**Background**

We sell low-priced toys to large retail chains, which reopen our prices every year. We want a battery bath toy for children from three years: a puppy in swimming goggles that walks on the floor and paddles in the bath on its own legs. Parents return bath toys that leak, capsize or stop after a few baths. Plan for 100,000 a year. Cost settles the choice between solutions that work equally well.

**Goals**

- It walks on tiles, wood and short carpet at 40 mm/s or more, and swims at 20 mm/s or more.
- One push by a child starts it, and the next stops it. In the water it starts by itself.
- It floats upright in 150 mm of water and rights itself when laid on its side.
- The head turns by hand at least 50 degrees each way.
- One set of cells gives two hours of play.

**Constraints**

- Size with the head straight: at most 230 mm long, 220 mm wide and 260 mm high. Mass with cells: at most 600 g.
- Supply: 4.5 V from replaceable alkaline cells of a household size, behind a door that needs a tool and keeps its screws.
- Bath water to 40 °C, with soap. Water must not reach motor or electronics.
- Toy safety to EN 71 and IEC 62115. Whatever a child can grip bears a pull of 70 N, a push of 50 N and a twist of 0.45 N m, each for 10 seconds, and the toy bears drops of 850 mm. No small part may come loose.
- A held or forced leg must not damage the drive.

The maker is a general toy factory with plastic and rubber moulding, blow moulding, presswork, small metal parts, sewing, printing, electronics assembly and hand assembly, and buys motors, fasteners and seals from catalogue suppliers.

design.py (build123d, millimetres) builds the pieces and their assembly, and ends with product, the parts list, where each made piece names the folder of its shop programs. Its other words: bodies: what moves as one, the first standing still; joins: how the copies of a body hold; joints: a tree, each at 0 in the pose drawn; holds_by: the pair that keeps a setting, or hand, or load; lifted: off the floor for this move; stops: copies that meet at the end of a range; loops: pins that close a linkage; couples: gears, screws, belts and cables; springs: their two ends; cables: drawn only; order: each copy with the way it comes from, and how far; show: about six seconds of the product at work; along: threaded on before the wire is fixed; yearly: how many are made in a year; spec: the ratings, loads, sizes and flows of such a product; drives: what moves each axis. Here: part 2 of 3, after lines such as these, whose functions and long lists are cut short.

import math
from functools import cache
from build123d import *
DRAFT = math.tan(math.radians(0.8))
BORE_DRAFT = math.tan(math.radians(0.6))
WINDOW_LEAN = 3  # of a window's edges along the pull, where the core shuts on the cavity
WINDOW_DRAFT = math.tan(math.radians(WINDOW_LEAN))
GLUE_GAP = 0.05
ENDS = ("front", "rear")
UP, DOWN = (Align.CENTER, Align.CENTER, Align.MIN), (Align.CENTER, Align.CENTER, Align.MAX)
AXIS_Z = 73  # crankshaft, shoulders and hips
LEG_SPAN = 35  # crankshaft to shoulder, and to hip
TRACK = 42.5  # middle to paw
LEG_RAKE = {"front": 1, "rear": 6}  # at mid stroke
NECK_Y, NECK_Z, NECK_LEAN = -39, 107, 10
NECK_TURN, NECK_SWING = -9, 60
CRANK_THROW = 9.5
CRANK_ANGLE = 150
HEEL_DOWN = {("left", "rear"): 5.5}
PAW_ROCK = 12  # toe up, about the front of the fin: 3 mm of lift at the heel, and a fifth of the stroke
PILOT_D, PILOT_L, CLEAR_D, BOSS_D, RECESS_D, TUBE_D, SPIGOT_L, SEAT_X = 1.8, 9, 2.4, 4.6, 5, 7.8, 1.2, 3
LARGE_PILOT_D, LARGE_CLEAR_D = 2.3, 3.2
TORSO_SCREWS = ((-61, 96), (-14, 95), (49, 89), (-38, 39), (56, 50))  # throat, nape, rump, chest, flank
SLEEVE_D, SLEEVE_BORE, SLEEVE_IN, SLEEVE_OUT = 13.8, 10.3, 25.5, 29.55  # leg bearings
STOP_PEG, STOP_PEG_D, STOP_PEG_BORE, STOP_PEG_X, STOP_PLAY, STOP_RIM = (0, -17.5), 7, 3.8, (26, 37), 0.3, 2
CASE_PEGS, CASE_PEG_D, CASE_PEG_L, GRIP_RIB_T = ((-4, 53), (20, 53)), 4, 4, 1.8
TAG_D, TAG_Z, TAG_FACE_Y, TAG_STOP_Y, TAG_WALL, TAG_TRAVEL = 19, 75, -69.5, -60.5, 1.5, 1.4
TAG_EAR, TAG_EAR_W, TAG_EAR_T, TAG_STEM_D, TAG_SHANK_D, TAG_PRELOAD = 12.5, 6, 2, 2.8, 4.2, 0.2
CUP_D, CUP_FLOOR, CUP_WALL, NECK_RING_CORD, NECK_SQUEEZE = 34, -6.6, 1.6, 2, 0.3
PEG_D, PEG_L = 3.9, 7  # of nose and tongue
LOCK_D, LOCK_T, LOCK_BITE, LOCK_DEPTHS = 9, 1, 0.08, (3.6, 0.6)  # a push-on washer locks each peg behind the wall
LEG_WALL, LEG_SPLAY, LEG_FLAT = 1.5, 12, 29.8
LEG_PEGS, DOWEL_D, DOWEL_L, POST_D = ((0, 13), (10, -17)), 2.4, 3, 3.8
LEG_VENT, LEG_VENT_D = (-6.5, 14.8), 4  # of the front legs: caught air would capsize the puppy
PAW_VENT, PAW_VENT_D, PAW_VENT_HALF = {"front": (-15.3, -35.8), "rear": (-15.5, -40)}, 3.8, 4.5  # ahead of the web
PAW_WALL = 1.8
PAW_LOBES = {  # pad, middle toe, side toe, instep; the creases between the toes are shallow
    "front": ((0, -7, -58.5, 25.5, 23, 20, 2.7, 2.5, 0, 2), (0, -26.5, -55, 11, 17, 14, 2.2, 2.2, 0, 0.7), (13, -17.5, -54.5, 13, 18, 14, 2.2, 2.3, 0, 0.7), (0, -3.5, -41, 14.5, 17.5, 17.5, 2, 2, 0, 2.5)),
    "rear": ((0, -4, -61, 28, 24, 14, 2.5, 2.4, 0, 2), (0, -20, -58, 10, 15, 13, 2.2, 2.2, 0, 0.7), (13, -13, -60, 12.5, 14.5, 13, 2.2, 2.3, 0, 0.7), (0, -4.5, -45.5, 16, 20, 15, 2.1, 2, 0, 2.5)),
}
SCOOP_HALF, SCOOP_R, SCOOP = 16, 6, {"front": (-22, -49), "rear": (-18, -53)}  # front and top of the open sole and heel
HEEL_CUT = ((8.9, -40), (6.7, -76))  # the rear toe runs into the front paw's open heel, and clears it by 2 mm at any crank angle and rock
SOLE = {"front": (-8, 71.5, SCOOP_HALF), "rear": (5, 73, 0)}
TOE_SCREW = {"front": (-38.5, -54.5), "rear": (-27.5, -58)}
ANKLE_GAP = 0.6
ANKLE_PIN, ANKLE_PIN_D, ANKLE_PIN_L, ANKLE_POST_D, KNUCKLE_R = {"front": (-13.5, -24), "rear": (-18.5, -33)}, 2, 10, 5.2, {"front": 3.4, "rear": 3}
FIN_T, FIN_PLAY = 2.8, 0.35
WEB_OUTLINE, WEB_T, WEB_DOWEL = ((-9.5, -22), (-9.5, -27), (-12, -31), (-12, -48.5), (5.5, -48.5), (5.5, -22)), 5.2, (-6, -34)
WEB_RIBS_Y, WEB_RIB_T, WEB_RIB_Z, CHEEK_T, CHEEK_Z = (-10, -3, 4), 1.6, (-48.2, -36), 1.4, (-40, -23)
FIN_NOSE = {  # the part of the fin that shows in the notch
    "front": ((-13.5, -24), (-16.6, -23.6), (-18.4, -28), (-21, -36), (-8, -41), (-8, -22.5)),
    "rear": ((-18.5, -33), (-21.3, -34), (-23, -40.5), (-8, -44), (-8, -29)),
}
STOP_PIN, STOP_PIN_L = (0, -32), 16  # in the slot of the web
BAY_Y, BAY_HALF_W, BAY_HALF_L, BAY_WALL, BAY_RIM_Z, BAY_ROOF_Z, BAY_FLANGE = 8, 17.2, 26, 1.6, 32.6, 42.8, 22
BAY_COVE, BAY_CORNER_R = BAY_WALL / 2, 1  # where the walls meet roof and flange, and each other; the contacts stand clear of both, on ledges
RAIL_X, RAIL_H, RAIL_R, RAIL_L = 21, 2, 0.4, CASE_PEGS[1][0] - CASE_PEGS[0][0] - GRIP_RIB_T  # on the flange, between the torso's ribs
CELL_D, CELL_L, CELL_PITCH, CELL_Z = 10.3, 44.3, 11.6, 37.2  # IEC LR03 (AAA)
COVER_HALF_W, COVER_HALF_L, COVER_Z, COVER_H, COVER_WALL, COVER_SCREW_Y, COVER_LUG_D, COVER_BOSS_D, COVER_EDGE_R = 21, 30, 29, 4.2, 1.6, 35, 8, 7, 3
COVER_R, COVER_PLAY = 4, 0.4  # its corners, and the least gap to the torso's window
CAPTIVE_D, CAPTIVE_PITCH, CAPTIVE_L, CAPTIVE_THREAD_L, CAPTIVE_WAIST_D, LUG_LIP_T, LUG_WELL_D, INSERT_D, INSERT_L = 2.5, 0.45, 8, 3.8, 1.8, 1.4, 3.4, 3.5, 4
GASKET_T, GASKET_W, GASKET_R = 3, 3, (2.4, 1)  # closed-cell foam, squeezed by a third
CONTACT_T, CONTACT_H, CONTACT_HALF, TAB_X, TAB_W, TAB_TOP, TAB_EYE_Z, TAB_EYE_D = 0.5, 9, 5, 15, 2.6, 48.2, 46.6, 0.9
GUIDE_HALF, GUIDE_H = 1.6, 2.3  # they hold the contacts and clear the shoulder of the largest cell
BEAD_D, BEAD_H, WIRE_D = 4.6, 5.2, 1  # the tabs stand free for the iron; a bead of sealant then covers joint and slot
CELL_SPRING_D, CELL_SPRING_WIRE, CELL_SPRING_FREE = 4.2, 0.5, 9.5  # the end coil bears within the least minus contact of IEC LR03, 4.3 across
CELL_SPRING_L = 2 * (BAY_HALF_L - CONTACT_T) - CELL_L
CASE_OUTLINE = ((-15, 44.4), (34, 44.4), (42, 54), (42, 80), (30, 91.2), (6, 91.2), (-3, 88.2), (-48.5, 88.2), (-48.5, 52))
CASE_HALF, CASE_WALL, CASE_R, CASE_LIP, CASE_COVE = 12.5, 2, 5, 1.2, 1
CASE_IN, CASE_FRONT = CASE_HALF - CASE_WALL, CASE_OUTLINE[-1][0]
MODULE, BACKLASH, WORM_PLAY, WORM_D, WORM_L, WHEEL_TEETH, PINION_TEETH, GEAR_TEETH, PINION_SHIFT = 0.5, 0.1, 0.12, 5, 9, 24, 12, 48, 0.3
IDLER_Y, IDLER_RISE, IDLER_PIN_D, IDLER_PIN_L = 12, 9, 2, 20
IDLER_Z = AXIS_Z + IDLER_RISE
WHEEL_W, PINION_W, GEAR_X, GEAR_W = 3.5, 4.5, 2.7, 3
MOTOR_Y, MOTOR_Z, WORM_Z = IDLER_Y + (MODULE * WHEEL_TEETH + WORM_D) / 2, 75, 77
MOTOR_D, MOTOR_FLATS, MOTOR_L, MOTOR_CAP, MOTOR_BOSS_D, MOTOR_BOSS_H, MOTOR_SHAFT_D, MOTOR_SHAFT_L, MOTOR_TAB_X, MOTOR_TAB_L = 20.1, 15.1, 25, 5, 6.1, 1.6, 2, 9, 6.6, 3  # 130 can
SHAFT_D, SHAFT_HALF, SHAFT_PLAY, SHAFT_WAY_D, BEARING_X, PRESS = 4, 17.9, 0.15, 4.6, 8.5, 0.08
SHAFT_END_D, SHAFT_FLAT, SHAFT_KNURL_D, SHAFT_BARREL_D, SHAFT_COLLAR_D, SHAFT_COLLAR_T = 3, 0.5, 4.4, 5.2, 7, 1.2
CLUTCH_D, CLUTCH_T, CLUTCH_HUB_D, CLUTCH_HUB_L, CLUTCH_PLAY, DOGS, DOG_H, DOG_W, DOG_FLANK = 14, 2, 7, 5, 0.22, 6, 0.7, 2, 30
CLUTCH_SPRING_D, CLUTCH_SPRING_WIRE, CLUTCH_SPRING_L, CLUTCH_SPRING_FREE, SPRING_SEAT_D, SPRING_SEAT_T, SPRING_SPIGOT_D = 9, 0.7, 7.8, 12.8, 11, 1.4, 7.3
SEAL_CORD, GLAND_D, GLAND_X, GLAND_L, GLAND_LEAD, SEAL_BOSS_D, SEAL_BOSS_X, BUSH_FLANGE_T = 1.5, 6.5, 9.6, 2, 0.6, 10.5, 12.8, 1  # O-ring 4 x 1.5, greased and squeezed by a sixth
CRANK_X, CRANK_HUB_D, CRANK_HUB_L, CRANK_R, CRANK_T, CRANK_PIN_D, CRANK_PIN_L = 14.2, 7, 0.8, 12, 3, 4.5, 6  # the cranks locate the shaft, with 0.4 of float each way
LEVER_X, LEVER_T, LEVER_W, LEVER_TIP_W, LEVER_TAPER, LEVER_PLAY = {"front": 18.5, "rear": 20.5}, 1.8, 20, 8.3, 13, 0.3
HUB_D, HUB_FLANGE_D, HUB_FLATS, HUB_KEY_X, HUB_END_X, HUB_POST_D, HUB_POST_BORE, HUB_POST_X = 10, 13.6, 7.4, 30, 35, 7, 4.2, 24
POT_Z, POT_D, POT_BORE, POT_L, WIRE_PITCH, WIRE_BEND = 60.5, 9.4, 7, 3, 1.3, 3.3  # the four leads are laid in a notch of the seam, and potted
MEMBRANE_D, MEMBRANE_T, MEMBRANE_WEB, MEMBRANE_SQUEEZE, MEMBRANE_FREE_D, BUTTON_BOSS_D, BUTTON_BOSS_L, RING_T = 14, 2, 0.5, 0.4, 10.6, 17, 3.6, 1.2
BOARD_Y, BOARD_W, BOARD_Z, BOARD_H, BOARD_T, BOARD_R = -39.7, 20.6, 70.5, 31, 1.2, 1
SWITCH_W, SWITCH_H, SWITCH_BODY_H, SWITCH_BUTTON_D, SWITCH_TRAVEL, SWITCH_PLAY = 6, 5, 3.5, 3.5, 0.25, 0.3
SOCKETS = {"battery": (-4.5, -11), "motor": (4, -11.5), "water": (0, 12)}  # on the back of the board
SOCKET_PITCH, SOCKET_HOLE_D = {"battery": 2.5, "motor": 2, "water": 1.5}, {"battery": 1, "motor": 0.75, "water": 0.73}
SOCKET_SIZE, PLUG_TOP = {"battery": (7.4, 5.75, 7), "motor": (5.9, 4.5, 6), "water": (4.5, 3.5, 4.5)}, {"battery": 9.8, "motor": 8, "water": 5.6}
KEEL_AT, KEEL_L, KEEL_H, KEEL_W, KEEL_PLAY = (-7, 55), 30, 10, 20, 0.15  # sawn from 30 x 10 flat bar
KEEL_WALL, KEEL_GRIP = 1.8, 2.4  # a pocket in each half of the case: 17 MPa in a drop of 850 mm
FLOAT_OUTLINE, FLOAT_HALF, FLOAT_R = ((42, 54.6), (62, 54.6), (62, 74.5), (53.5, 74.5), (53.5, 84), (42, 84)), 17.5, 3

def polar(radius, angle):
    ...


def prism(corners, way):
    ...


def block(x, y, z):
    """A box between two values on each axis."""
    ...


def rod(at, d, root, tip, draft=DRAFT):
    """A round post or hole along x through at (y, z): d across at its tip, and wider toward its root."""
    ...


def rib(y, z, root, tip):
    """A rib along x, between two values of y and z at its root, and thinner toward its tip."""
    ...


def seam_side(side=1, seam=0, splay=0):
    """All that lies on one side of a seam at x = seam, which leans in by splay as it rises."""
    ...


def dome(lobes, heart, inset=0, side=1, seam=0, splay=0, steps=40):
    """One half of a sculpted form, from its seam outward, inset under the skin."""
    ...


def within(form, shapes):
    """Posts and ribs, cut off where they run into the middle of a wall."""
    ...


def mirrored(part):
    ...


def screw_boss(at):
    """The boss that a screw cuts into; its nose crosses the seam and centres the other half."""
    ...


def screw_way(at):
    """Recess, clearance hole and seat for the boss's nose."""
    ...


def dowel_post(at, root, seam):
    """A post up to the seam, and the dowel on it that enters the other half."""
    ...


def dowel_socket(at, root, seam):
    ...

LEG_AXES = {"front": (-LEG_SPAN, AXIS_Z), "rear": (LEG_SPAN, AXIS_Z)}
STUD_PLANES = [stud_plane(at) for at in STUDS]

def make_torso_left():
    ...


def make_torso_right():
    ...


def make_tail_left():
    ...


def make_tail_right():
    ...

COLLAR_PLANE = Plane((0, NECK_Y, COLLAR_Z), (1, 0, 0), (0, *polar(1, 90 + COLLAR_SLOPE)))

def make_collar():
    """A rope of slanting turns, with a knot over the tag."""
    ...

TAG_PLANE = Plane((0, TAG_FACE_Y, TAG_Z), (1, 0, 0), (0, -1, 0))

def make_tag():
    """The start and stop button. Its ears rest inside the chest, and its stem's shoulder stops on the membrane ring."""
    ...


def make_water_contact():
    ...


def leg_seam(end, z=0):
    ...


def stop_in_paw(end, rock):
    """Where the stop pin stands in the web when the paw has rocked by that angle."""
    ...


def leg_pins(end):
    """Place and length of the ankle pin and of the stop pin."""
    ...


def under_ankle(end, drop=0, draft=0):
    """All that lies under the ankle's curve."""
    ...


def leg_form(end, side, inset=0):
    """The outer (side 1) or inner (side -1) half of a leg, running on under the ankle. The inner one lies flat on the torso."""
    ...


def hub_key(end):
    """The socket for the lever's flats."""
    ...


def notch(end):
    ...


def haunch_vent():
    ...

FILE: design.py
@cache
def leg_half(end, side):
    root, z = TRACK + side * 22, STOP_PEG[1]
    fin, web = (TRACK + side * (thick / 2 + FIN_PLAY) for thick in (FIN_T, WEB_T))
    posts = [rod(ANKLE_PIN[end], ANKLE_POST_D, root, fin), rod(STOP_PIN, ANKLE_POST_D, root, web),
             rib((STOP_PIN[0] - CHEEK_T / 2, STOP_PIN[0] + CHEEK_T / 2), CHEEK_Z, root, web)]
    if side > 0:
        posts += [dowel_socket(at, root, leg_seam(end, at[1])) for at in LEG_PEGS]
        dowels = []
    else:
        pairs = [dowel_post(at, root, leg_seam(end, at[1])) for at in LEG_PEGS]
        posts += [post for post, _ in pairs] + [rod((0, 0), HUB_D + 3.6, root, HUB_END_X + LEG_WALL)]
        posts += [rod(STOP_PEG, STOP_PEG_D, root, STOP_PEG_X[1]), rib((-30, 30), (z - CHEEK_T / 2, z + CHEEK_T / 2), root, STOP_PEG_X[1] - 0.5)]
        dowels = [dowel for _, dowel in pairs]
    with BuildPart() as half:
        add(leg_form(end, side))
        add(leg_form(end, side, LEG_WALL), mode=Mode.SUBTRACT)
        add([under_ankle(end), notch(end)], mode=Mode.SUBTRACT)
        for post in posts:
            add(max(post.cut(beyond_wall(end, side)).solids(), key=lambda solid: -side * solid.center().X))
        if dowels:
            add([*dowels, rod(STOP_PEG, STOP_PEG_D - 0.1, LEG_FLAT + LEG_WALL / 2, STOP_PEG_X[0])])
            chamfer(half.faces().sort_by(Axis.X)[0].edges(), 0.5)
            add([hub_key(end), rod((0, 0), LARGE_CLEAR_D, HUB_END_X - 1, HUB_END_X + 3, 0), rod(STOP_PEG, STOP_PEG_BORE, STOP_PEG_X[1] + 1, STOP_PEG_X[0] + LEG_WALL, BORE_DRAFT)], mode=Mode.SUBTRACT)
        if (end, side) == ("front", -1):
            add(rod(LEG_VENT, LEG_VENT_D, LEG_FLAT - 1, LEG_FLAT + 2, 0), mode=Mode.SUBTRACT)
        if (end, side) == ("rear", 1):
            add(haunch_vent(), mode=Mode.SUBTRACT)
        add([rod(at, ANKLE_PIN_D + 0.02, TRACK, TRACK + side * (length / 2 + 0.2), BORE_DRAFT) for at, length in leg_pins(end)], mode=Mode.SUBTRACT)
    return half.part


@cache
def beyond_wall(end, side):
    """All on one side of the leg's seam that lies outside the middle of its wall."""
    return seam_side(side, leg_seam(end), LEG_SPLAY).cut(leg_form(end, side, LEG_WALL / 2))


@cache
def paw_form(end, inset=0):
    """Half a paw, on the arc of its sole."""
    centre, radius, bears = SOLE[end]
    with BuildPart() as form:
        add(dome(PAW_LOBES[end], (-12, -55), inset))
        add(under_ankle(end, ANKLE_GAP + inset, DRAFT), mode=Mode.INTERSECT)
        add(rod((centre, 0), 2 * (radius - inset - (40 - bears) * BORE_DRAFT), -1, 40, BORE_DRAFT), mode=Mode.INTERSECT)
    return form.part.solid()


def scoop(end):
    front, top = SCOOP[end]
    with BuildPart() as opening:
        with BuildSketch(Plane.YZ.offset(-1)):
            with Locations((front, top)):
                Rectangle(70, 40, align=(Align.MIN, Align.MAX))
        extrude(amount=SCOOP_HALF + 1, taper=WINDOW_LEAN)
        fillet(opening.edges().group_by(Axis.X)[-1], SCOOP_R)
    return opening.part.solid()


def paw_windows(end):
    """The open sole and heel, and a vent through the roof."""
    (y0, z0), (y1, z1) = HEEL_CUT
    with BuildPart() as heel:
        with BuildSketch(Plane.YZ.offset(-1)):
            Polygon((y0, z0), (y1, z1), (30, z1), (30, z0), align=None)
        extrude(amount=31, taper=WINDOW_LEAN)
    return [scoop(end), rod(PAW_VENT[end], PAW_VENT_D, -1, PAW_VENT_HALF, WINDOW_DRAFT), *([heel.part.solid()] if end == "front" else [])]


@cache
def paw_shell(end):
    """On its driving stroke a paw stands against the stop pin: the floor has rocked it onto its heel, which lifts the other pair,
    and in water it scoops with its open side. On the return it trails, round toes first: 18 mN of mean thrust, 30 mm a second."""
    past = math.degrees(0.15 / math.dist(STOP_PIN, ANKLE_PIN[end]))
    with BuildPart() as fin:
        with BuildSketch(Plane.YZ):
            Polygon(*FIN_NOSE[end], align=None)
            with Locations(ANKLE_PIN[end]):
                Circle(KNUCKLE_R[end])
                Circle(ANKLE_PIN_D / 2 + 0.1, mode=Mode.SUBTRACT)
        extrude(amount=FIN_T / 2)
        with BuildSketch(Plane.YZ):
            Polygon(*WEB_OUTLINE, align=None)
            SlotArc(Edge.make_three_point_arc(*(stop_in_paw(end, rock) for rock in (past, PAW_ROCK / 2, PAW_ROCK - past))), ANKLE_PIN_D + 0.3, mode=Mode.SUBTRACT)
        extrude(amount=WEB_T / 2)
        add(paw_form(end, PAW_WALL / 2), mode=Mode.SUBTRACT)
    with BuildPart() as shell:
        add(paw_form(end))
        add(paw_form(end, PAW_WALL), mode=Mode.SUBTRACT)
        add(within(paw_form(end, PAW_WALL / 2), [rib((y - WEB_RIB_T / 2, y + WEB_RIB_T / 2), WEB_RIB_Z, 26, 0.4) for y in WEB_RIBS_Y]))
        add(fin.part)
        for window in paw_windows(end):
            add(window, mode=Mode.SUBTRACT)
    return shell.part


@cache
def paw_half(end, inner):
    """The inner half takes the screw's head and the dowel; the outer one has the boss."""
    with BuildPart() as half:
        add(paw_shell(end))
        if inner:
            add(within(paw_form(end, PAW_WALL / 2), [rod(TOE_SCREW[end], TUBE_D, 40, -1)]))
            for cut in (*screw_way(TOE_SCREW[end]), rod(WEB_DOWEL, DOWEL_D + 0.2, -1, WEB_T, 0)):
                add(cut, mode=Mode.SUBTRACT)
        else:
            add(within(paw_form(end, PAW_WALL / 2), [screw_boss(TOE_SCREW[end])]))
            add([rod(WEB_DOWEL, DOWEL_D, 0.5, 0.2 - WEB_T / 2, 0), screw_boss(TOE_SCREW[end]).intersect(seam_side(-1)).solids()[0]])
    return half.part


def make_left_front_leg_outer():
    return leg_half("front", 1)


def make_left_front_leg_inner():
    return leg_half("front", -1)


def make_right_front_leg_outer():
    return mirrored(leg_half("front", 1))


def make_right_front_leg_inner():
    return mirrored(leg_half("front", -1))


def make_left_rear_leg_outer():
    return leg_half("rear", 1)


def make_left_rear_leg_inner():
    return leg_half("rear", -1)


def make_right_rear_leg_outer():
    return mirrored(leg_half("rear", 1))


def make_right_rear_leg_inner():
    return mirrored(leg_half("rear", -1))


def make_left_front_paw_outer():
    return paw_half("front", False)


def make_left_front_paw_inner():
    return mirrored(paw_half("front", True))


def make_right_front_paw_outer():
    return mirrored(paw_half("front", False))


def make_right_front_paw_inner():
    return paw_half("front", True)


def make_left_rear_paw_outer():
    return paw_half("rear", False)


def make_left_rear_paw_inner():
    return mirrored(paw_half("rear", True))


def make_right_rear_paw_outer():
    return mirrored(paw_half("rear", False))


def make_right_rear_paw_inner():
    return paw_half("rear", True)


# ================================================================ Battery box, from the middle of the bay
TABS = ((TAB_X, BAY_HALF_L - CONTACT_T / 2), (-TAB_X, CONTACT_T / 2 - BAY_HALF_L))  # plus, minus
BAY_TOP = BAY_ROOF_Z + BAY_WALL
COVER_TOP = COVER_Z + COVER_H


def make_battery_box():
    depth, slot = BAY_ROOF_Z - BAY_RIM_Z, BAY_HALF_L - CONTACT_T - 0.1
    with BuildPart() as bay:
        with BuildSketch(Plane.XY.offset(BAY_ROOF_Z)):
            RectangleRounded(2 * BAY_HALF_W, 2 * BAY_HALF_L, BAY_CORNER_R)
        extrude(amount=-depth, taper=-0.7)
        fillet(bay.edges().group_by(Axis.Z)[-1], BAY_COVE)
    with BuildPart() as box:
        with BuildSketch(Plane.XY.offset(BAY_ROOF_Z)):
            RectangleRounded(2 * BAY_FLANGE, 2 * (BAY_HALF_L + BAY_WALL + 1.4), 2)
            SlotCenterToCenter(2 * COVER_SCREW_Y, COVER_BOSS_D + 1, rotation=90)
        extrude(amount=BAY_WALL)
        with BuildSketch(Plane.XY.offset(BAY_ROOF_Z)):
            RectangleRounded(2 * (BAY_HALF_W + BAY_WALL + 0.1), 2 * (BAY_HALF_L + BAY_WALL + 0.1), BAY_CORNER_R + BAY_WALL)
        extrude(amount=-depth, taper=0.7)
        fillet(box.edges(Select.LAST).group_by(Axis.Z)[-1], BAY_COVE)
        with BuildSketch(Plane.XY.offset(BAY_ROOF_Z)):
            with Locations((0, COVER_SCREW_Y), (0, -COVER_SCREW_Y)):
                Circle(COVER_BOSS_D / 2)
        extrude(amount=-depth, taper=0.7)
        add([block((-5, 5), (side * (COVER_SCREW_Y - 4), side * (COVER_SCREW_Y + 4)), (0, COVER_TOP)) for side in (1, -1)], mode=Mode.SUBTRACT)
        with BuildSketch(Plane.XY.offset(BAY_ROOF_Z)):  # webs that tie the bosses to the bay
            Rectangle(1.4, 2 * COVER_SCREW_Y)
        extrude(amount=COVER_TOP + 0.8 - BAY_ROOF_Z, taper=0.7)
        with BuildSketch(Plane.XY.offset(BAY_TOP)):  # rails that hold the box fore and aft
            with GridLocations(2 * RAIL_X, 1, 2, 1):
                RectangleRounded(BAY_WALL, RAIL_L, RAIL_R)
        extrude(amount=RAIL_H, taper=0.7)
        add(bay.part, mode=Mode.SUBTRACT)
        # ribs between the cells, and guides and ledges for the contacts' edges
        with BuildSketch(Plane.XY.offset(BAY_ROOF_Z)):
            with Locations((CELL_PITCH / 2, 0), (-CELL_PITCH / 2, 0)):
                Rectangle(1.2, 2 * BAY_HALF_L - 12)
        extrude(amount=-5, taper=0.7)
        for side in (1, -1):
            guides = [((CELL_PITCH / 2 - GUIDE_HALF, CELL_PITCH / 2 + GUIDE_HALF), (slot - 1, slot)), ((CELL_PITCH / 2 - 0.55, CELL_PITCH / 2 + 0.55), (slot - 0.5, BAY_HALF_L + 0.5)),
                      *(((way * (1.5 * CELL_PITCH - GUIDE_HALF), way * (BAY_HALF_W + 0.5)), (slot - 1, slot)) for way in (1, -1))]
            add([block([side * v for v in x], [side * v for v in y], (BAY_ROOF_Z - GUIDE_H, BAY_ROOF_Z)) for x, y in guides])
            add([block([side * v for v in x], (side * slot, side * (BAY_HALF_L + 0.5)), (BAY_ROOF_Z - BAY_COVE, BAY_ROOF_Z)) for x, _ in guides])
        with Locations((0, COVER_SCREW_Y, COVER_TOP), (0, -COVER_SCREW_Y, COVER_TOP)):  # for the inserts
            Cylinder(INSERT_D / 2, INSERT_L, align=UP, mode=Mode.SUBTRACT)
            Cone(INSERT_D / 2 - 0.2, INSERT_D / 2 - 0.3, BAY_ROOF_Z - COVER_TOP, align=UP, mode=Mode.SUBTRACT)
        add([block((x - TAB_W / 2 - 0.2, x + TAB_W / 2 + 0.2), (y - 0.3, y + 0.25) if y > 0 else (y - 0.25, y + 0.3), (BAY_ROOF_Z - BAY_COVE, BAY_TOP)) for x, y in TABS], mode=Mode.SUBTRACT)
    return box.part


def make_battery_cover(lip=CAPTIVE_D):
    floor = COVER_Z + COVER_WALL
    with BuildPart() as cover:
        with BuildSketch(Plane.XY.offset(COVER_TOP)):
            RectangleRounded(2 * COVER_HALF_W, 2 * COVER_HALF_L, COVER_R)
        extrude(amount=-COVER_H, taper=1)
        fillet(cover.edges().group_by(Axis.Z)[0], COVER_EDGE_R)
        with BuildSketch(Plane.XY.offset(COVER_TOP)):
            SlotCenterToCenter(2 * COVER_SCREW_Y, COVER_LUG_D, rotation=90)
        extrude(amount=-COVER_H, taper=1)
        with Locations((0, COVER_SCREW_Y, COVER_TOP), (0, -COVER_SCREW_Y, COVER_TOP)):
            Cone(LUG_WELL_D / 2 - 0.05, LUG_WELL_D / 2, COVER_H - LUG_LIP_T, align=DOWN, mode=Mode.SUBTRACT)
            Cylinder(lip / 2, COVER_H, align=DOWN, mode=Mode.SUBTRACT)
        with BuildSketch(Plane.XY.offset(COVER_TOP)):  # the lugs are cored out
            with GridLocations(1, 2 * COVER_HALF_L + 2, 1, 2):
                RectangleRounded(COVER_LUG_D - 2 * COVER_WALL, 2, 0.6)
        extrude(amount=floor - COVER_TOP, taper=1, mode=Mode.SUBTRACT)
        with BuildSketch(Plane.XY.offset(COVER_TOP)):
            RectangleRounded(2 * (COVER_HALF_W - COVER_WALL), 2 * (COVER_HALF_L - COVER_WALL), 2.4)
        extrude(amount=floor - COVER_TOP, taper=1, mode=Mode.SUBTRACT)
        with BuildSketch(Plane.XY.offset(floor)):  # ribs that keep the cells up
            with Locations((0, 11), (0, -11)):
                Rectangle(2 * CELL_PITCH + 6, 1)
        extrude(amount=CELL_Z - CELL_D / 2 - 0.1 - floor, taper=1)
    return cover.part


GASKET_HALF = (COVER_HALF_W - COVER_WALL - 0.3, COVER_HALF_L - COVER_WALL - 0.3)


def make_gasket():
    with BuildPart() as gasket:
        with BuildSketch():
            RectangleRounded(2 * GASKET_HALF[0], 2 * GASKET_HALF[1], GASKET_R[0])
            RectangleRounded(2 * (GASKET_HALF[0] - GASKET_W), 2 * (GASKET_HALF[1] - GASKET_W), GASKET_R[1], mode=Mode.SUBTRACT)
        extrude(amount=GASKET_T)
    return gasket.part


# Contacts lie flat, with y = 0 against the bay's roof. A corner is (x, y, radius).
CONTACT_EDGE = TAB_X + TAB_W / 2
BRIDGE_OUTLINE = ((-CONTACT_EDGE, -CONTACT_H, 1), (CONTACT_HALF, -CONTACT_H, 1), (CONTACT_HALF, -BAY_COVE, 0.3), (-CONTACT_EDGE, -BAY_COVE, 0.3))
TERMINAL_OUTLINE = ((CELL_PITCH - CONTACT_HALF, -CONTACT_H, 1), (CONTACT_EDGE, -CONTACT_H, 1), (CONTACT_EDGE, TAB_TOP - BAY_ROOF_Z, 0.5),
                    (CONTACT_EDGE - TAB_W, TAB_TOP - BAY_ROOF_Z, 0.5), (CONTACT_EDGE - TAB_W, -BAY_COVE, 0.2), (CELL_PITCH - CONTACT_HALF, -BAY_COVE, 0.3))
TAB_EYE = (TAB_X, TAB_EYE_Z - BAY_ROOF_Z)


def contact(outline, *eyes):
    with BuildPart() as plate:
        with BuildSketch() as flat:
            Polygon(*((x, y) for x, y, _ in outline), align=None)
            for x, y, radius in outline:
                fillet(flat.vertices().sort_by_distance((x, y, 0))[0], radius)
            for eye in eyes:
                with Locations(eye):
                    Circle(TAB_EYE_D / 2, mode=Mode.SUBTRACT)
        extrude(amount=CONTACT_T)
    return plate.part


def make_bridge_contact():
    return contact(BRIDGE_OUTLINE)


def make_terminal_contact():
    return contact(TERMINAL_OUTLINE, TAB_EYE)


def coil(outer, wire, length):
    with BuildPart() as spring:
        with BuildSketch():
            Circle(outer / 2)
            Circle(outer / 2 - wire, mode=Mode.SUBTRACT)
        extrude(amount=length)
    return spring.part


def make_cell_spring():
    return coil(CELL_SPRING_D, CELL_SPRING_WIRE, CELL_SPRING_L)


def make_cell():
    with BuildPart() as cell:
        Cylinder(CELL_D / 2, CELL_L - 1.2, align=(Align.CENTER, Align.CENTER, Align.MIN))
        chamfer(cell.edges().filter_by(GeomType.CIRCLE), 0.4)
        Cylinder(1.85, CELL_L, align=(Align.CENTER, Align.CENTER, Align.MIN))
    return cell.part


def make_tab_potting():
    with BuildPart() as resin:
        Cylinder(BEAD_D / 2, BEAD_H, align=UP)
        fillet(resin.edges().group_by(Axis.Z)[-1], BEAD_D / 2 - 0.6)
        Box(TAB_W, CONTACT_T, 2 * (TAB_TOP - BAY_TOP), mode=Mode.SUBTRACT)
        with BuildSketch(Plane.XZ):
            with Locations((0, TAB_EYE_Z - BAY_TOP)):
                Circle(WIRE_D / 2 + 0.05)
        extrude(amount=BEAD_D, mode=Mode.SUBTRACT)
    return resin.part


# ================================================================ Drive
CRANK_AXIS, IDLER_AXIS = (0, AXIS_Z), (IDLER_Y, IDLER_Z)
BUTTON_PLANE = Plane((0, CASE_FRONT, TAG_Z), (-1, 0, 0), (0, -1, 0))
POT_PLANE = Plane((0, CASE_FRONT, POT_Z), BUTTON_PLANE.x_dir, BUTTON_PLANE.z_dir)
LEADS_Z = [POT_Z + (k - 1.5) * WIRE_PITCH for k in range(4)]


def case_form(inset, root=0, tip=None):
    """The drive case's outline, inset, from x = root to its side wall or to tip."""
    with BuildPart() as form:
        with BuildSketch(Plane.YZ.offset(root)) as outline:
            Polygon(*CASE_OUTLINE, align=None)
            fillet(outline.vertices(), CASE_R)
            if inset:
                offset(amount=-inset - root * DRAFT * (tip is None))
        extrude(amount=(CASE_HALF - inset if tip is None else tip) - root, taper=0.8 if tip is None else 0)
    return form.part.solid()

def case_windows():
    """The openings that lie on the seam: the membrane's seat, and the cup and notch for the leads."""
    half = WIRE_D / 2 + 0.1
    return [BUTTON_PLANE * Solid.make_cylinder(MEMBRANE_D / 2 + 0.1, 9), BUTTON_PLANE.offset(-CASE_WALL - 0.5) * Solid.make_cylinder(MEMBRANE_FREE_D / 2, 5),
            POT_PLANE * Solid.make_cylinder(POT_BORE / 2, 9), block((-2, half), (CASE_FRONT - 1, CASE_FRONT + CASE_WALL + 0.5), (LEADS_Z[0] - half, LEADS_Z[-1] + half))]


def case_half(side):
    """Side 1 is the left half, which has the tongue of the cemented seam; side -1 has the rebate."""
    root, flat, foot = CASE_IN + 0.5, MOTOR_FLATS / 2 + 0.05, MOTOR_Z - MOTOR_L - 0.05
    cradle = rib((MOTOR_Y - flat - 1.8, MOTOR_Y + flat + 1.8), (foot + 7, foot + 8.6), root, 0.2)
    can = Solid.make_cylinder(MOTOR_D / 2 + 0.05, 40, Plane((0, MOTOR_Y, foot), (-1, 0, 0), (0, 0, 1))).intersect(block((-20, 20), (MOTOR_Y - flat, MOTOR_Y + flat), (0, 99))).solids()[0]
    face = rib((MOTOR_Y - 5.5, MOTOR_Y + flat), (MOTOR_Z, MOTOR_Z + 1.6), root, 0.2).cut(
        Solid.make_cylinder(MOTOR_BOSS_D / 2 + 0.03, 9, Plane((0, MOTOR_Y, MOTOR_Z - 3), (-1, 0, 0), (0, 0, 1))), block((0, WHEEL_W / 2 + 0.4), (0, MOTOR_Y), (0, 99)))
    with BuildPart() as room:
        add(case_form(CASE_WALL, -2))
        fillet(room.edges().group_by(Axis.X)[-1], CASE_COVE)
    with BuildPart() as half:
        add(case_form(0))
        fillet(half.edges().group_by(Axis.X)[-1], CASE_COVE + CASE_WALL)
        add(BUTTON_PLANE.offset(-1) * Solid.make_cylinder(BUTTON_BOSS_D / 2, BUTTON_BOSS_L + 1, Plane.XY.rotated((0, 0, 90)), 180))
        add(POT_PLANE.offset(-1) * Solid.make_cylinder(POT_D / 2, POT_L + 1, Plane.XY.rotated((0, 0, 90)), 180))
        if side > 0:
            add(case_form(CASE_WALL / 2 + 0.08, 0.1 - CASE_LIP, 0))
        else:
            add(case_form(CASE_WALL / 2, -1, CASE_LIP), mode=Mode.SUBTRACT)
        add(room.part, mode=Mode.SUBTRACT)
        for cut in case_windows():
            add(cut, mode=Mode.SUBTRACT)
        # the motor's seat
        add([cradle.cut(can), face, *(rib((MOTOR_Y + way * 3.4, MOTOR_Y + way * flat), (foot - 1.4, foot), root, 2) for way in (1, -1))])
        # the board's slot
        for y in ((BOARD_Y + 0.05, BOARD_Y + 1.3), (BOARD_Y - BOARD_T - 1.3, BOARD_Y - BOARD_T - 0.05)):
            add(block((CASE_IN - 1.4, root), y, (BOARD_Z - BOARD_H / 2 - 1, BOARD_Z + BOARD_H / 2 - 2)))
        add(block((CASE_IN - 1.4, root), (BOARD_Y - BOARD_T - 1.3, BOARD_Y + 1.3), (BOARD_Z - BOARD_H / 2 - 1.4, BOARD_Z - BOARD_H / 2 - 0.05)))
        # the keel's pocket: two end walls from the floor up, a rail over them, and two posts
        y, z, long, high = *KEEL_AT, KEEL_L / 2 + KEEL_PLAY, KEEL_H / 2 + KEEL_PLAY
        grip, floor = (KEEL_W / 2 - KEEL_GRIP, root), CASE_OUTLINE[0][1]
        for way in (1, -1):
            walls = [block(grip, (y + way * long, y + way * (long + KEEL_WALL)), (floor, z + high)), block(grip, (y + way * 6 - 0.7, y + way * 6 + 0.7), (floor, z - high))]
            add(within(case_form(CASE_WALL / 2), walls))
        add(block(grip, (y - long - KEEL_WALL, y + long + KEEL_WALL), (z + high, z + high + KEEL_WALL)))
        # bearings, seal housing, lever posts and locating pegs
        add([rod(CRANK_AXIS, SEAL_BOSS_D - 0.5, root, BEARING_X), rod(IDLER_AXIS, 4.2, root, WHEEL_W / 2 + 0.2 + PINION_W * (side > 0)), rod(CRANK_AXIS, SEAL_BOSS_D, CASE_HALF - 1, SEAL_BOSS_X),
             *(rod(at, HUB_POST_D, CASE_HALF - 1, HUB_POST_X, BORE_DRAFT) for at in LEG_AXES.values()), *(rod(at, CASE_PEG_D - 0.1, CASE_HALF - 1, CASE_HALF + CASE_PEG_L) for at in CASE_PEGS)])
        add([rod(CRANK_AXIS, GLAND_D - 0.02, SEAL_BOSS_X + 1, GLAND_X, BORE_DRAFT), rod(IDLER_AXIS, IDLER_PIN_D + 0.03, 0, IDLER_PIN_L / 2 + 0.15, 0),
             *(rod(at, HUB_POST_BORE, CASE_IN - 1, HUB_POST_X - 1.5, BORE_DRAFT) for at in LEG_AXES.values()), *(rod(at, 1.8, CASE_IN - 1, CASE_HALF + CASE_PEG_L - 1.4) for at in CASE_PEGS)], mode=Mode.SUBTRACT)
        add([rod(CRANK_AXIS, SHAFT_WAY_D, 0, CASE_HALF + 1, 0), rod(CRANK_AXIS, GLAND_D, SEAL_BOSS_X + 0.1, SEAL_BOSS_X - GLAND_LEAD, math.tan(math.radians(25)))], mode=Mode.SUBTRACT)
    return half.part


def make_case_left():
    return case_half(1)


def make_case_right():
    return mirrored(case_half(-1))


def make_keel():
    with BuildPart() as keel:
        Box(KEEL_W, KEEL_L, KEEL_H)
    return keel.part


def make_float():
    with BuildPart() as foam:
        with BuildSketch(Plane.YZ) as outline:
            Polygon(*FLOAT_OUTLINE, align=None)
            fillet(outline.vertices(), FLOAT_R)
        extrude(amount=FLOAT_HALF, taper=1)
        mirror(about=Plane.YZ)
    return foam.part


def gear_face(teeth, shift=0):
    """Involute teeth of 20 degrees, the first one on +x."""
    pitch, pressure = MODULE * teeth / 2, math.radians(20)
    base, tip, root = pitch * math.cos(pressure), pitch + MODULE * (1 + shift), pitch - MODULE * (1.25 - shift)
    involute = lambda angle: math.tan(angle) - angle
    thick = (MODULE * (math.pi / 2 + 2 * shift * math.tan(pressure)) - BACKLASH / 2) / (2 * pitch) + involute(pressure)
    half = lambda r: math.degrees(thick - involute(math.acos(min(base / r, 1))))
    start, edges = max(base, root + 0.05), []
    for k in range(teeth):
        turn = 360 * k / teeth
        flank = lambda way: [polar(r, turn + way * half(r)) for r in (start, (start + tip) / 2, tip)]
        up, down = flank(-1), flank(1)
        foot = [polar(root, turn + way * half(start)) for way in (-1, 1)] + [polar(root, turn + 360 / teeth - half(start))]
        edges += [Edge.make_line(foot[0], up[0]), Edge.make_three_point_arc(*up), Edge.make_line(up[2], down[2]),
                  Edge.make_three_point_arc(*down[::-1]), Edge.make_line(down[0], foot[1]), Edge.make_line(foot[1], foot[2])]
    return Face(Wire(edges))


WORM_LEAD = math.pi * MODULE


def led_bore(d, foot, top, lead=0.3):
    """A hole along z, with a lead-in at its foot."""
    with BuildPart() as hole:
        with BuildSketch(Plane.XZ):
            Polygon((0, foot), (d / 2 + lead * math.tan(math.radians(30)), foot), (d / 2, foot + lead), (d / 2, top), (0, top), align=None)
        revolve(axis=Axis.Z)
    return hole.part.solid()


def worm_bore():
    return led_bore(MOTOR_SHAFT_D - PRESS / 2, 0, MOTOR_Z + MOTOR_SHAFT_L - WORM_Z, 0.4)


def make_worm():
    """One start, right hand; its groove crosses +x at z = 0. The blind bore is 0.04 under the motor's knurled shaft, and bottoms on its end."""
    pitch, flank = WORM_D / 2, math.tan(math.radians(20))
    width = lambda r: WORM_LEAD / 4 + WORM_PLAY / 2 + (r - pitch) * flank
    low, high = pitch - 1.25 * MODULE, pitch + MODULE + 0.1
    section = Face(Wire.make_polygon([(low, 0, -width(low)), (high, 0, -width(high)), (high, 0, width(high)), (low, 0, width(low))]))
    groove = Solid.sweep(section, Wire([Edge.make_helix(WORM_LEAD, WORM_LEAD, pitch)]), is_frenet=True)
    with BuildPart() as worm:
        Cylinder(pitch + MODULE, WORM_L, rotation=(0, 0, 45), align=(Align.CENTER, Align.CENTER, Align.MIN))
        for k in range(-1, int(WORM_L / WORM_LEAD) + 2):
            add(Pos(0, 0, k * WORM_LEAD) * groove, mode=Mode.SUBTRACT)
        add(worm_bore(), mode=Mode.SUBTRACT)
    return worm.part


def make_worm_wheel():
    """The worm's wheel, with the pinion on it."""
    with BuildPart() as wheel:
        extrude(gear_face(PINION_TEETH, PINION_SHIFT), WHEEL_W / 2 + PINION_W, (0, 0, 1))
        extrude(gear_face(WHEEL_TEETH), WHEEL_W / 2, both=True)
        Cylinder((IDLER_PIN_D + SHAFT_PLAY) / 2, 20, mode=Mode.SUBTRACT)
    return wheel.part


def dogs(z, play=0):
    """The clutch's face teeth, which point down from z. Their flanks ride out under overload."""
    half, lean = DOG_W / 2 + play, math.tan(math.radians(DOG_FLANK))
    inner, outer = CLUTCH_HUB_D / 2 + 1.2 - play, CLUTCH_D / 2 - 0.4 + play
    tooth = prism([(inner, -half, z), (inner, half, z), (inner, half - DOG_H * lean, z - DOG_H - play), (inner, DOG_H * lean - half, z - DOG_H - play)], (outer - inner, 0, 0))
    return [tooth.rotate(Axis.Z, 360 * k / DOGS) for k in range(DOGS)]


def make_output_gear():
    with BuildPart() as gear:
        extrude(gear_face(GEAR_TEETH, -PINION_SHIFT), GEAR_W, (0, 0, 1))
        Cylinder((CLUTCH_HUB_D + CLUTCH_PLAY) / 2, 20, mode=Mode.SUBTRACT)
        add(dogs(GEAR_W, 0.03), mode=Mode.SUBTRACT)
    return gear.part


def make_clutch_disc():
    with BuildPart() as disc:
        Cylinder(CLUTCH_D / 2, CLUTCH_T, align=(Align.CENTER, Align.CENTER, Align.MIN))
        Cone(CLUTCH_HUB_D / 2 - BORE_DRAFT * CLUTCH_HUB_L, CLUTCH_HUB_D / 2, CLUTCH_HUB_L, align=(Align.CENTER, Align.CENTER, Align.MAX))
        chamfer(disc.edges().group_by(Axis.Z)[0], 0.4)
        add(dogs(0))
        add(led_bore(SHAFT_KNURL_D - PRESS, -CLUTCH_HUB_L, CLUTCH_T), mode=Mode.SUBTRACT)
    return disc.part


def make_clutch_spring():
    return coil(CLUTCH_SPRING_D, CLUTCH_SPRING_WIRE, CLUTCH_SPRING_L)


def make_spring_seat():
    """The spring keeps it against the shaft's collar."""
    with BuildPart() as seat:
        Cylinder(SPRING_SEAT_D / 2, SPRING_SEAT_T, align=DOWN)
        Cylinder(SPRING_SPIGOT_D / 2, 2.5, align=UP)
        chamfer(seat.edges().group_by(Axis.Z)[-1], 0.3)
        add(led_bore(SHAFT_BARREL_D + SHAFT_PLAY, -SPRING_SEAT_T, 3), mode=Mode.SUBTRACT)
    return seat.part


COLLAR_X, KNURL_X = GEAR_X - CLUTCH_SPRING_L - SPRING_SEAT_T, (GEAR_X + GEAR_W - CLUTCH_HUB_L, GEAR_X + GEAR_W + CLUTCH_T - 0.5)


def shaft_profile(land=SHAFT_D):
    """Each step is smaller than the one inside it, so seals, bushes and clutch disc touch nothing on their way to their seats."""
    end = [(0, SHAFT_HALF), (SHAFT_END_D / 2 - 0.3, SHAFT_HALF), (SHAFT_END_D / 2, SHAFT_HALF - 0.5), (SHAFT_END_D / 2, CRANK_X), (land / 2 - 0.2, CRANK_X), (land / 2, CRANK_X - 0.4)]
    steps = [(land / 2, KNURL_X[1] + 0.4), (SHAFT_KNURL_D / 2, KNURL_X[1]), (SHAFT_KNURL_D / 2, KNURL_X[0]), (SHAFT_BARREL_D / 2, KNURL_X[0]), (SHAFT_BARREL_D / 2, COLLAR_X),
             (SHAFT_COLLAR_D / 2, COLLAR_X), (SHAFT_COLLAR_D / 2, COLLAR_X - SHAFT_COLLAR_T), (land / 2, COLLAR_X - SHAFT_COLLAR_T)]
    return [*end, *steps, *((r, -z) for r, z in end[::-1])]


def shaft_flat(side, foot, top):
    return block((side * (SHAFT_END_D / 2 - SHAFT_FLAT), side * SHAFT_D), (-SHAFT_D, SHAFT_D), (foot, top))


def make_crankshaft():
    """Ground under the seals, and knurled under the clutch disc only. Its two flats lie opposite, and set the cranks half a turn apart."""
    with BuildPart() as shaft:
        with BuildSketch(Plane.XZ):
            Polygon(*shaft_profile(), align=None)
        revolve(axis=Axis.Z)
        add([shaft_flat(side, side * CRANK_X, side * (SHAFT_HALF + 1)) for side in (1, -1)], mode=Mode.SUBTRACT)
    return shaft.part


def make_shaft_bush():
    """Glued into the case, it carries the greased crankshaft and shuts the O-ring in."""
    spigot = SEAL_BOSS_X - GLAND_X - GLAND_L
    with BuildPart() as bush:
        Cylinder(SEAL_BOSS_D / 2, BUSH_FLANGE_T, align=(Align.CENTER, Align.CENTER, Align.MIN))
        Cylinder((GLAND_D - GLUE_GAP) / 2, spigot, align=(Align.CENTER, Align.CENTER, Align.MAX))
        chamfer(bush.edges().group_by(Axis.Z)[0], 0.3)
        add(led_bore(SHAFT_D + SHAFT_PLAY, -spigot, BUSH_FLANGE_T), mode=Mode.SUBTRACT)
    return bush.part


def make_crank():
    """Its D-shaped bore is pressed on up to the shaft's shoulder."""
    top = CRANK_HUB_L + CRANK_T
    with BuildPart() as crank:
        Cylinder(CRANK_HUB_D / 2, top, align=(Align.CENTER, Align.CENTER, Align.MIN))
        with BuildSketch(Plane.XY.offset(CRANK_HUB_L)):
            Circle(CRANK_R)
        extrude(amount=CRANK_T)
        with Locations((CRANK_THROW, 0, top)):
            Cone(CRANK_PIN_D / 2, CRANK_PIN_D / 2 - 0.04, CRANK_PIN_L, align=(Align.CENTER, Align.CENTER, Align.MIN))
        chamfer(crank.edges().group_by(Axis.Z)[-1], 0.3)
        with Locations((CRANK_THROW, 0, 0)):
            Cylinder(0.8, top + CRANK_PIN_L - 1.2, align=(Align.CENTER, Align.CENTER, Align.MIN), mode=Mode.SUBTRACT)
        add(led_bore(SHAFT_END_D - PRESS, 0, top).cut(shaft_flat(1, -1, top + 1)), mode=Mode.SUBTRACT)
    return crank.part


def lever(end):
    """A slotted lever along +x, with the leg's hub along z; z counts from the middle of the body."""
    reach, half = LEG_SPAN + CRANK_THROW, LEVER_W / 2
    on, tip = polar(LEVER_TIP_W / 2, 90 - LEVER_TAPER)
    knee = reach + on - (half - tip) / math.tan(math.radians(LEVER_TAPER))
    with BuildPart() as arm:
        with BuildSketch(Plane.XY.offset(LEVER_X[end])):
            with BuildLine():
                for side in (1, -1):
                    Polyline((0, side * half), (knee, side * half), (reach + on, side * tip))
                ThreePointArc((0, half), (-half, 0), (0, -half))
                ThreePointArc((reach + on, tip), (reach + LEVER_TIP_W / 2, 0), (reach + on, -tip))
            make_face()
        extrude(amount=LEVER_T)
        chamfer(arm.edges().group_by(Axis.Z)[-1], 0.8)  # it clears the torso's shoulder
        with BuildSketch(Plane.XY.offset(LEVER_X[end])):
            with Locations((LEG_SPAN, 0)):
                SlotCenterToCenter(2 * CRANK_THROW + 0.4, CRANK_PIN_D + LEVER_PLAY)
        extrude(amount=LEVER_T, mode=Mode.SUBTRACT)
        with BuildSketch(Plane.XZ):
            Polygon((0, LEVER_X[end]), (HUB_FLANGE_D / 2 + 0.1, LEVER_X[end]), (HUB_FLANGE_D / 2, SLEEVE_IN - 0.2), (HUB_D / 2 + 0.04, SLEEVE_IN - 0.2),
                    (HUB_D / 2 - 0.04, HUB_END_X - 0.4), (HUB_D / 2 - 0.44, HUB_END_X), (0, HUB_END_X), align=None)
        revolve(axis=Axis.Z)
        for side in (1, -1):
            add(prism([(-9, side * HUB_FLATS / 2, HUB_KEY_X - 0.3), (-9, side * 9, HUB_KEY_X - 0.3), (-9, side * 9, HUB_END_X), (-9, side * (HUB_FLATS / 2 - 0.05), HUB_END_X)], (18, 0, 0)), mode=Mode.SUBTRACT)
        add(Solid.make_cone(HUB_POST_D / 2 + 0.2, HUB_POST_D / 2 + 0.11, 8, Plane.XY.offset(HUB_POST_X + 0.4 - 8)), mode=Mode.SUBTRACT)
        add(Solid.make_cone(LARGE_PILOT_D / 2 - 0.05, LARGE_PILOT_D / 2 + 0.05, PILOT_L, Plane.XY.offset(HUB_END_X - PILOT_L)), mode=Mode.SUBTRACT)
    return arm.part


def make_front_lever():
    return lever("front")


def make_rear_lever():
    return lever("rear")


SWITCH_TOP = BOARD_Y - BOARD_T - SWITCH_H
MEMBRANE_PIP = SWITCH_TOP - CASE_FRONT - TAG_PRELOAD - SWITCH_PLAY


def make_membrane():
    """Its rim is squeezed on the case; its web returns the tag; its pip passes the push to the switch and takes up the rest of the stroke."""
    pip, free, rim, low = -MEMBRANE_PIP, MEMBRANE_FREE_D / 2, MEMBRANE_D / 2, (MEMBRANE_T - MEMBRANE_WEB) / 2
    with BuildPart() as membrane:
        with BuildSketch(Plane.XZ):
            Polygon((0, pip), (1.5, pip), (1.7, low), (free - 0.3, low), (free, 0), (rim, 0), (rim, MEMBRANE_T), (free, MEMBRANE_T), (free - 0.3, MEMBRANE_T - low),
                    (1.9, MEMBRANE_T - low), (1.6, MEMBRANE_T), (0, MEMBRANE_T), align=None)
        revolve(axis=Axis.Z)
    return membrane.part


def make_membrane_ring():
    foot, top, bore = MEMBRANE_T - MEMBRANE_SQUEEZE, BUTTON_BOSS_L + RING_T, TAG_STEM_D / 2 + 0.15
    with BuildPart() as ring:
        with BuildSketch(Plane.XZ):
            Polygon((bore, foot + 1), (MEMBRANE_FREE_D / 2 - 0.2, foot + 1), (MEMBRANE_FREE_D / 2, foot), (MEMBRANE_D / 2 - 0.2, foot), (MEMBRANE_D / 2 + 0.07, foot + 0.3), (MEMBRANE_D / 2 + 0.07, BUTTON_BOSS_L),
                    (BUTTON_BOSS_D / 2, BUTTON_BOSS_L), (BUTTON_BOSS_D / 2, top), (bore, top), align=None)
        revolve(axis=Axis.Z)
    return ring.part


def make_wire_potting():
    with BuildPart() as resin:
        with BuildSketch():
            Circle(POT_BORE / 2)
            with GridLocations(1, WIRE_PITCH, 1, len(LEADS_Z)):
                Circle(WIRE_D / 2 + 0.05, mode=Mode.SUBTRACT)
        extrude(amount=POT_L)
    return resin.part


BOARD_PLANE = Plane((0, BOARD_Y, BOARD_Z), (1, 0, 0), (0, -1, 0))
SWITCH_AT = (0, TAG_Z - BOARD_Z)


def make_board():
    with BuildPart() as board:
        with BuildSketch():
            RectangleRounded(BOARD_W, BOARD_H, BOARD_R)
            for lead, (x, y) in SOCKETS.items():
                with Locations(*((x + side * SOCKET_PITCH[lead] / 2, y) for side in (1, -1))):
                    Circle(SOCKET_HOLE_D[lead] / 2, mode=Mode.SUBTRACT)
        extrude(amount=BOARD_T)
    return board.part


# ================================================================ Bought parts
def make_motor():
    with BuildPart() as motor:
        for less, top, length in ((0, 0, MOTOR_L - MOTOR_CAP), (1, MOTOR_CAP - MOTOR_L, MOTOR_CAP)):
            with BuildSketch(Plane.XY.offset(top)):
                Circle((MOTOR_D - less) / 2)
                Rectangle(MOTOR_D, MOTOR_FLATS - less, mode=Mode.INTERSECT)
            extrude(amount=-length)
        fillet(motor.faces().sort_by(Axis.Z)[-1].edges(), 0.9)
        Cylinder(MOTOR_BOSS_D / 2, MOTOR_BOSS_H, align=UP)
        Cylinder(MOTOR_SHAFT_D / 2 + 0.02, 2 * MOTOR_BOSS_H + 2, mode=Mode.SUBTRACT)
        with Locations((0, 0, -MOTOR_L)):
            Cylinder(MOTOR_BOSS_D / 2, MOTOR_TAB_L / 2, align=DOWN)
        with Locations((-MOTOR_TAB_X, 0, -MOTOR_L), (MOTOR_TAB_X, 0, -MOTOR_L)):
            Box(0.4, 2, MOTOR_TAB_L, align=DOWN)
    return motor.part


def make_motor_shaft():
    with BuildPart() as shaft:
        with Locations((0, 0, MOTOR_SHAFT_L)):
            Cylinder(MOTOR_SHAFT_D / 2, MOTOR_SHAFT_L + MOTOR_BOSS_H + 0.9, align=DOWN)
        chamfer(shaft.edges().group_by(Axis.Z)[-1], 0.2)
    return shaft.part


def make_switch():
    with BuildPart() as switch:
        Box(SWITCH_W, SWITCH_W, SWITCH_BODY_H, align=UP)
        with GridLocations(SWITCH_W + 1.5, 4.5, 2, 2):
            Box(1.5, 0.7, 0.3, align=UP)
        with Locations((0, 0, SWITCH_BODY_H)):
            Cylinder(SWITCH_BUTTON_D / 2 + 0.1, 2.6, mode=Mode.SUBTRACT)
    return switch.part


def make_switch_button():
    with BuildPart() as button:
        with Locations((0, 0, SWITCH_H)):
            Cylinder(SWITCH_BUTTON_D / 2, SWITCH_H - SWITCH_BODY_H + 0.8, align=DOWN)
        chamfer(button.edges().group_by(Axis.Z)[-1], 0.15)
    return button.part


def make_socket(lead="motor"):
    wide, deep, high = SOCKET_SIZE[lead]
    with BuildPart() as socket:
        Box(wide, deep, high, align=UP)
        with Locations((0, 0, 1.5)):
            Box(wide - 1.1, deep - 1.1, high, align=UP, mode=Mode.SUBTRACT)
        with Locations((0, deep / 2, 1.5)):  # keyway
            Box(1.1, 2, high, align=UP, mode=Mode.SUBTRACT)
        with GridLocations(SOCKET_PITCH[lead], 1, 2, 1):
            Box(0.5, 0.5, 3, align=DOWN)
    return socket.part


def make_plug(lead="motor"):
    (wide, deep, _), top = SOCKET_SIZE[lead], PLUG_TOP[lead]
    with BuildPart() as plug:
        with Locations((0, 0, 1.5)):
            Box(wide - 1.06, deep - 1.1, top - 1.5, align=UP)
        with Locations((0, deep / 2 - 0.3, 1.5)):  # key
            Box(1, 0.6, top - 1.5, align=UP)
        with Locations((0, 0, top)):
            Box(wide - 0.1, deep, 1, align=DOWN)
    return plug.part


def make_xh_socket():
    return make_socket("battery")


def make_xh_plug():
    return make_plug("battery")


def make_zh_socket():
    return make_socket("water")


def make_zh_plug():
    return make_plug("water")


def tapping_screw(d, length, head_d, head_h):
    with BuildPart() as screw:
        with BuildSketch(Plane.XZ):
            Polygon((0, -length), (0.1 * d, -length), (d / 2, 0.8 * d - length), (d / 2, 0), (head_d / 2, 0), (head_d / 2, 0.58 * head_h), (head_d / 3, head_h), (0, head_h), align=None)
        revolve(axis=Axis.Z)
        with Locations((0, 0, head_h)):
            for turn in (0, 90):
                Box(0.55 * head_d, 0.13 * head_d, 1.1 * head_h, rotation=(0, 0, turn), mode=Mode.SUBTRACT)
    return screw.part


def make_torso_screw():
    return tapping_screw(2.2, 9.5, 4.2, 1.8)


def make_toe_screw():
    return tapping_screw(2.2, 6.5, 4.2, 1.8)


def make_leg_screw():
    return tapping_screw(2.9, 9.5, 5.5, 2.4)


def make_cover_screw():
    head_d, head_h, waist = 5, 2.1, CAPTIVE_L - CAPTIVE_THREAD_L
    with BuildPart() as screw:
        with BuildSketch(Plane.XZ):
            Polygon((0, -CAPTIVE_L), (CAPTIVE_D / 2 - 0.3, -CAPTIVE_L), (CAPTIVE_D / 2, 0.3 - CAPTIVE_L), (CAPTIVE_D / 2, -waist), (CAPTIVE_WAIST_D / 2, -waist), (CAPTIVE_WAIST_D / 2, 0),
                    (head_d / 2, 0), (head_d / 2, 0.45 * head_h), (0.3 * head_d, head_h), (0, head_h), align=None)
        revolve(axis=Axis.Z)
        with Locations((0, 0, head_h)):
            for turn in (0, 90):
                Box(0.55 * head_d, 0.13 * head_d, 1.1 * head_h, rotation=(0, 0, turn), mode=Mode.SUBTRACT)
    return screw.part


def washer(outer, inner, thick):
    with BuildPart() as ring:
        Cylinder(outer / 2, thick, align=DOWN)
        Cylinder(inner / 2, thick, align=DOWN, mode=Mode.SUBTRACT)
    return ring.part


def make_cover_insert():
    return washer(INSERT_D, CAPTIVE_D, INSERT_L)


def make_peg_lock():
    return washer(LOCK_D, PEG_D - LOCK_BITE, LOCK_T)


def dowel_pin(d, length):
    with BuildPart() as pin:
        Cylinder(d / 2, length, align=UP)
        chamfer(pin.edges().filter_by(GeomType.CIRCLE), 0.2)
    return pin.part


def make_ankle_pin():
    return dowel_pin(ANKLE_PIN_D, ANKLE_PIN_L)


def make_stop_pin():
    return dowel_pin(ANKLE_PIN_D, STOP_PIN_L)


def make_idler_pin():
    return dowel_pin(IDLER_PIN_D, IDLER_PIN_L)


def o_ring(bore, cord):
    with BuildPart() as ring:
        Torus((bore + cord) / 2, cord / 2)
    return ring.part


def make_shaft_seal():
    return o_ring(SHAFT_D, SEAL_CORD)


def make_neck_ring():
    return o_ring(CUP_D, NECK_RING_CORD)


# ================================================================ Assembly
SIDES = {"left": 1, "right": -1}
LEGS = [(side, end) for side in SIDES for end in ENDS]


def crank_pin(side):
    y, z = polar(-SIDES[side] * CRANK_THROW, CRANK_ANGLE)
    return y, AXIS_Z + z


def swing(side, end):
    """The angle at which the crank holds a lever: positive puts the paw back."""
    y, z = crank_pin(side)
    return math.degrees(math.atan((z - AXIS_Z) / (y - LEG_AXES[end][0])))


def leg_place(side, end):
    return Pos(0, *LEG_AXES[end]) * Rot(swing(side, end) + LEG_RAKE[end], 0, 0)


def ankle_place(side, end):
    return leg_place(side, end) * Pos(SIDES[side] * TRACK, 0, 0)


def rocked(side, end, angle=0):
    """The ankle's value when its paw has rocked by that angle."""
    return HEEL_DOWN.get((side, end), 0) - angle


def paw_place(side, end):
    pin = Pos(0, *ANKLE_PIN[end])
    return ankle_place(side, end) * pin * Rot(-rocked(side, end), 0, 0) * pin.inverse()


def across(x, at, way=1, angle=0):
    """Places a round piece with its z across the body, and its x turned up from the tail by angle."""
    return Plane((x, *at), (0, *polar(1, angle)), (way, 0, 0)).location


def lever_place(side, end):
    return across(0, LEG_AXES[end], SIDES[side], swing(side, end) + 180 * (end == "rear"))


HEAD_PLACE = Pos(0, NECK_Y, NECK_Z) * Rot(NECK_LEAN, 0, 0) * Rot(0, 0, NECK_TURN) * Rot(-NECK_LEAN, 0, 0)
MESH_ANGLE = math.degrees(math.atan2(IDLER_RISE, IDLER_Y))
IDLER_ANGLE = MESH_ANGLE + 180 / PINION_TEETH
WORM_ANGLE = -90 - 360 * (IDLER_Z - WORM_Z + MODULE * WHEEL_TEETH / 2 * math.radians(IDLER_ANGLE % (360 / WHEEL_TEETH))) / WORM_LEAD
BAY = Pos(0, BAY_Y, 0)
BAY_ENDS = [BAY * Rot(0, 0, turn) * Pos(0, BAY_HALF_L, BAY_ROOF_Z) * Rot(90, 0, 0) for turn in (0, 180)]
CELL_SEATS = [BAY * Plane((k * CELL_PITCH, -way * (BAY_HALF_L - CONTACT_T), CELL_Z), (1, 0, 0), (0, way, 0)).location for k, way in ((1, 1), (0, -1), (-1, 1))]
SOCKET_PLACES = {name: BOARD_PLANE.location * Pos(*at) * Rot(0, 180, 0) for name, at in SOCKETS.items()}

if __name__ == "__main__":
    bridge, terminal, cell_spring, cell, tab_potting = make_bridge_contact(), make_terminal_contact(), make_cell_spring(), make_cell(), make_tab_potting()
    crank, seal, bush, insert, peg_lock = make_crank(), make_shaft_seal(), make_shaft_bush(), make_cover_insert(), make_peg_lock()
    front_lever, rear_lever, ankle_pin, stop_pin, stud = make_front_lever(), make_rear_lever(), make_ankle_pin(), make_stop_pin(), make_water_contact()
    torso_screw, toe_screw, leg_screw, cover_screw = make_torso_screw(), make_toe_screw(), make_leg_screw(), make_cover_screw()
    assembly = Compound(children=[
        Location() * make_torso_left(),  # Torso left-1
        Location() * make_torso_right(),  # Torso right-1
        *[across(-SEAT_X, at, -1) * torso_screw for at in TORSO_SCREWS],  # Torso screw
        Location() * make_tail_left(),  # Tail left-1
        Location() * make_tail_right(),  # Tail right-1
        COLLAR_PLANE.location * make_collar(),  # Collar-1
        TAG_PLANE.location * make_tag(),  # Tag-1
        *[plane.location * stud for plane in STUD_PLANES],  # Water contact
        BAY * make_battery_box(),  # Battery box-1
        BAY * make_battery_cover(),  # Battery cover-1
        BAY * Pos(0, 0, COVER_Z + COVER_WALL) * make_gasket(),  # Gasket-1
        *[BAY * Pos(0, side * COVER_SCREW_Y, COVER_TOP) * Rot(180, 0, 0) * insert for side in (1, -1)],  # Cover insert
        *[BAY * Pos(0, side * COVER_SCREW_Y, COVER_Z) * Rot(180, 0, 0) * cover_screw for side in (1, -1)],  # Cover screw
        *[place * bridge for place in BAY_ENDS],  # Bridge contact
        *[place * terminal for place in BAY_ENDS],  # Terminal contact
        *[place * cell_spring for place in CELL_SEATS],  # Cell spring
        *[place * Pos(0, 0, CELL_SPRING_L) * cell for place in CELL_SEATS],  # Cell
        *[BAY * Pos(*at, BAY_TOP) * tab_potting for at in TABS],  # Tab potting
        Location() * make_case_left(),  # Case left-1
        Location() * make_case_right(),  # Case right-1
        Pos(0, *KEEL_AT) * make_keel(),  # Keel-1
        Location() * make_float(),  # Float-1
        Pos(0, MOTOR_Y, MOTOR_Z) * make_motor(),  # Motor-1
        Pos(0, MOTOR_Y, MOTOR_Z) * make_motor_shaft(),  # Motor shaft-1
        Pos(0, MOTOR_Y, WORM_Z) * Rot(0, 0, WORM_ANGLE) * make_worm(),  # Worm-1
        across(-IDLER_PIN_L / 2, IDLER_AXIS) * make_idler_pin(),  # Idler pin-1
        across(0, IDLER_AXIS, 1, IDLER_ANGLE) * make_worm_wheel(),  # Worm wheel-1
        across(0, CRANK_AXIS, 1, CRANK_ANGLE + 180) * make_crankshaft(),  # Crankshaft-1
        across(GEAR_X, CRANK_AXIS, 1, MESH_ANGLE) * make_output_gear(),  # Output gear-1
        across(GEAR_X + GEAR_W, CRANK_AXIS, 1, MESH_ANGLE) * make_clutch_disc(),  # Clutch disc-1
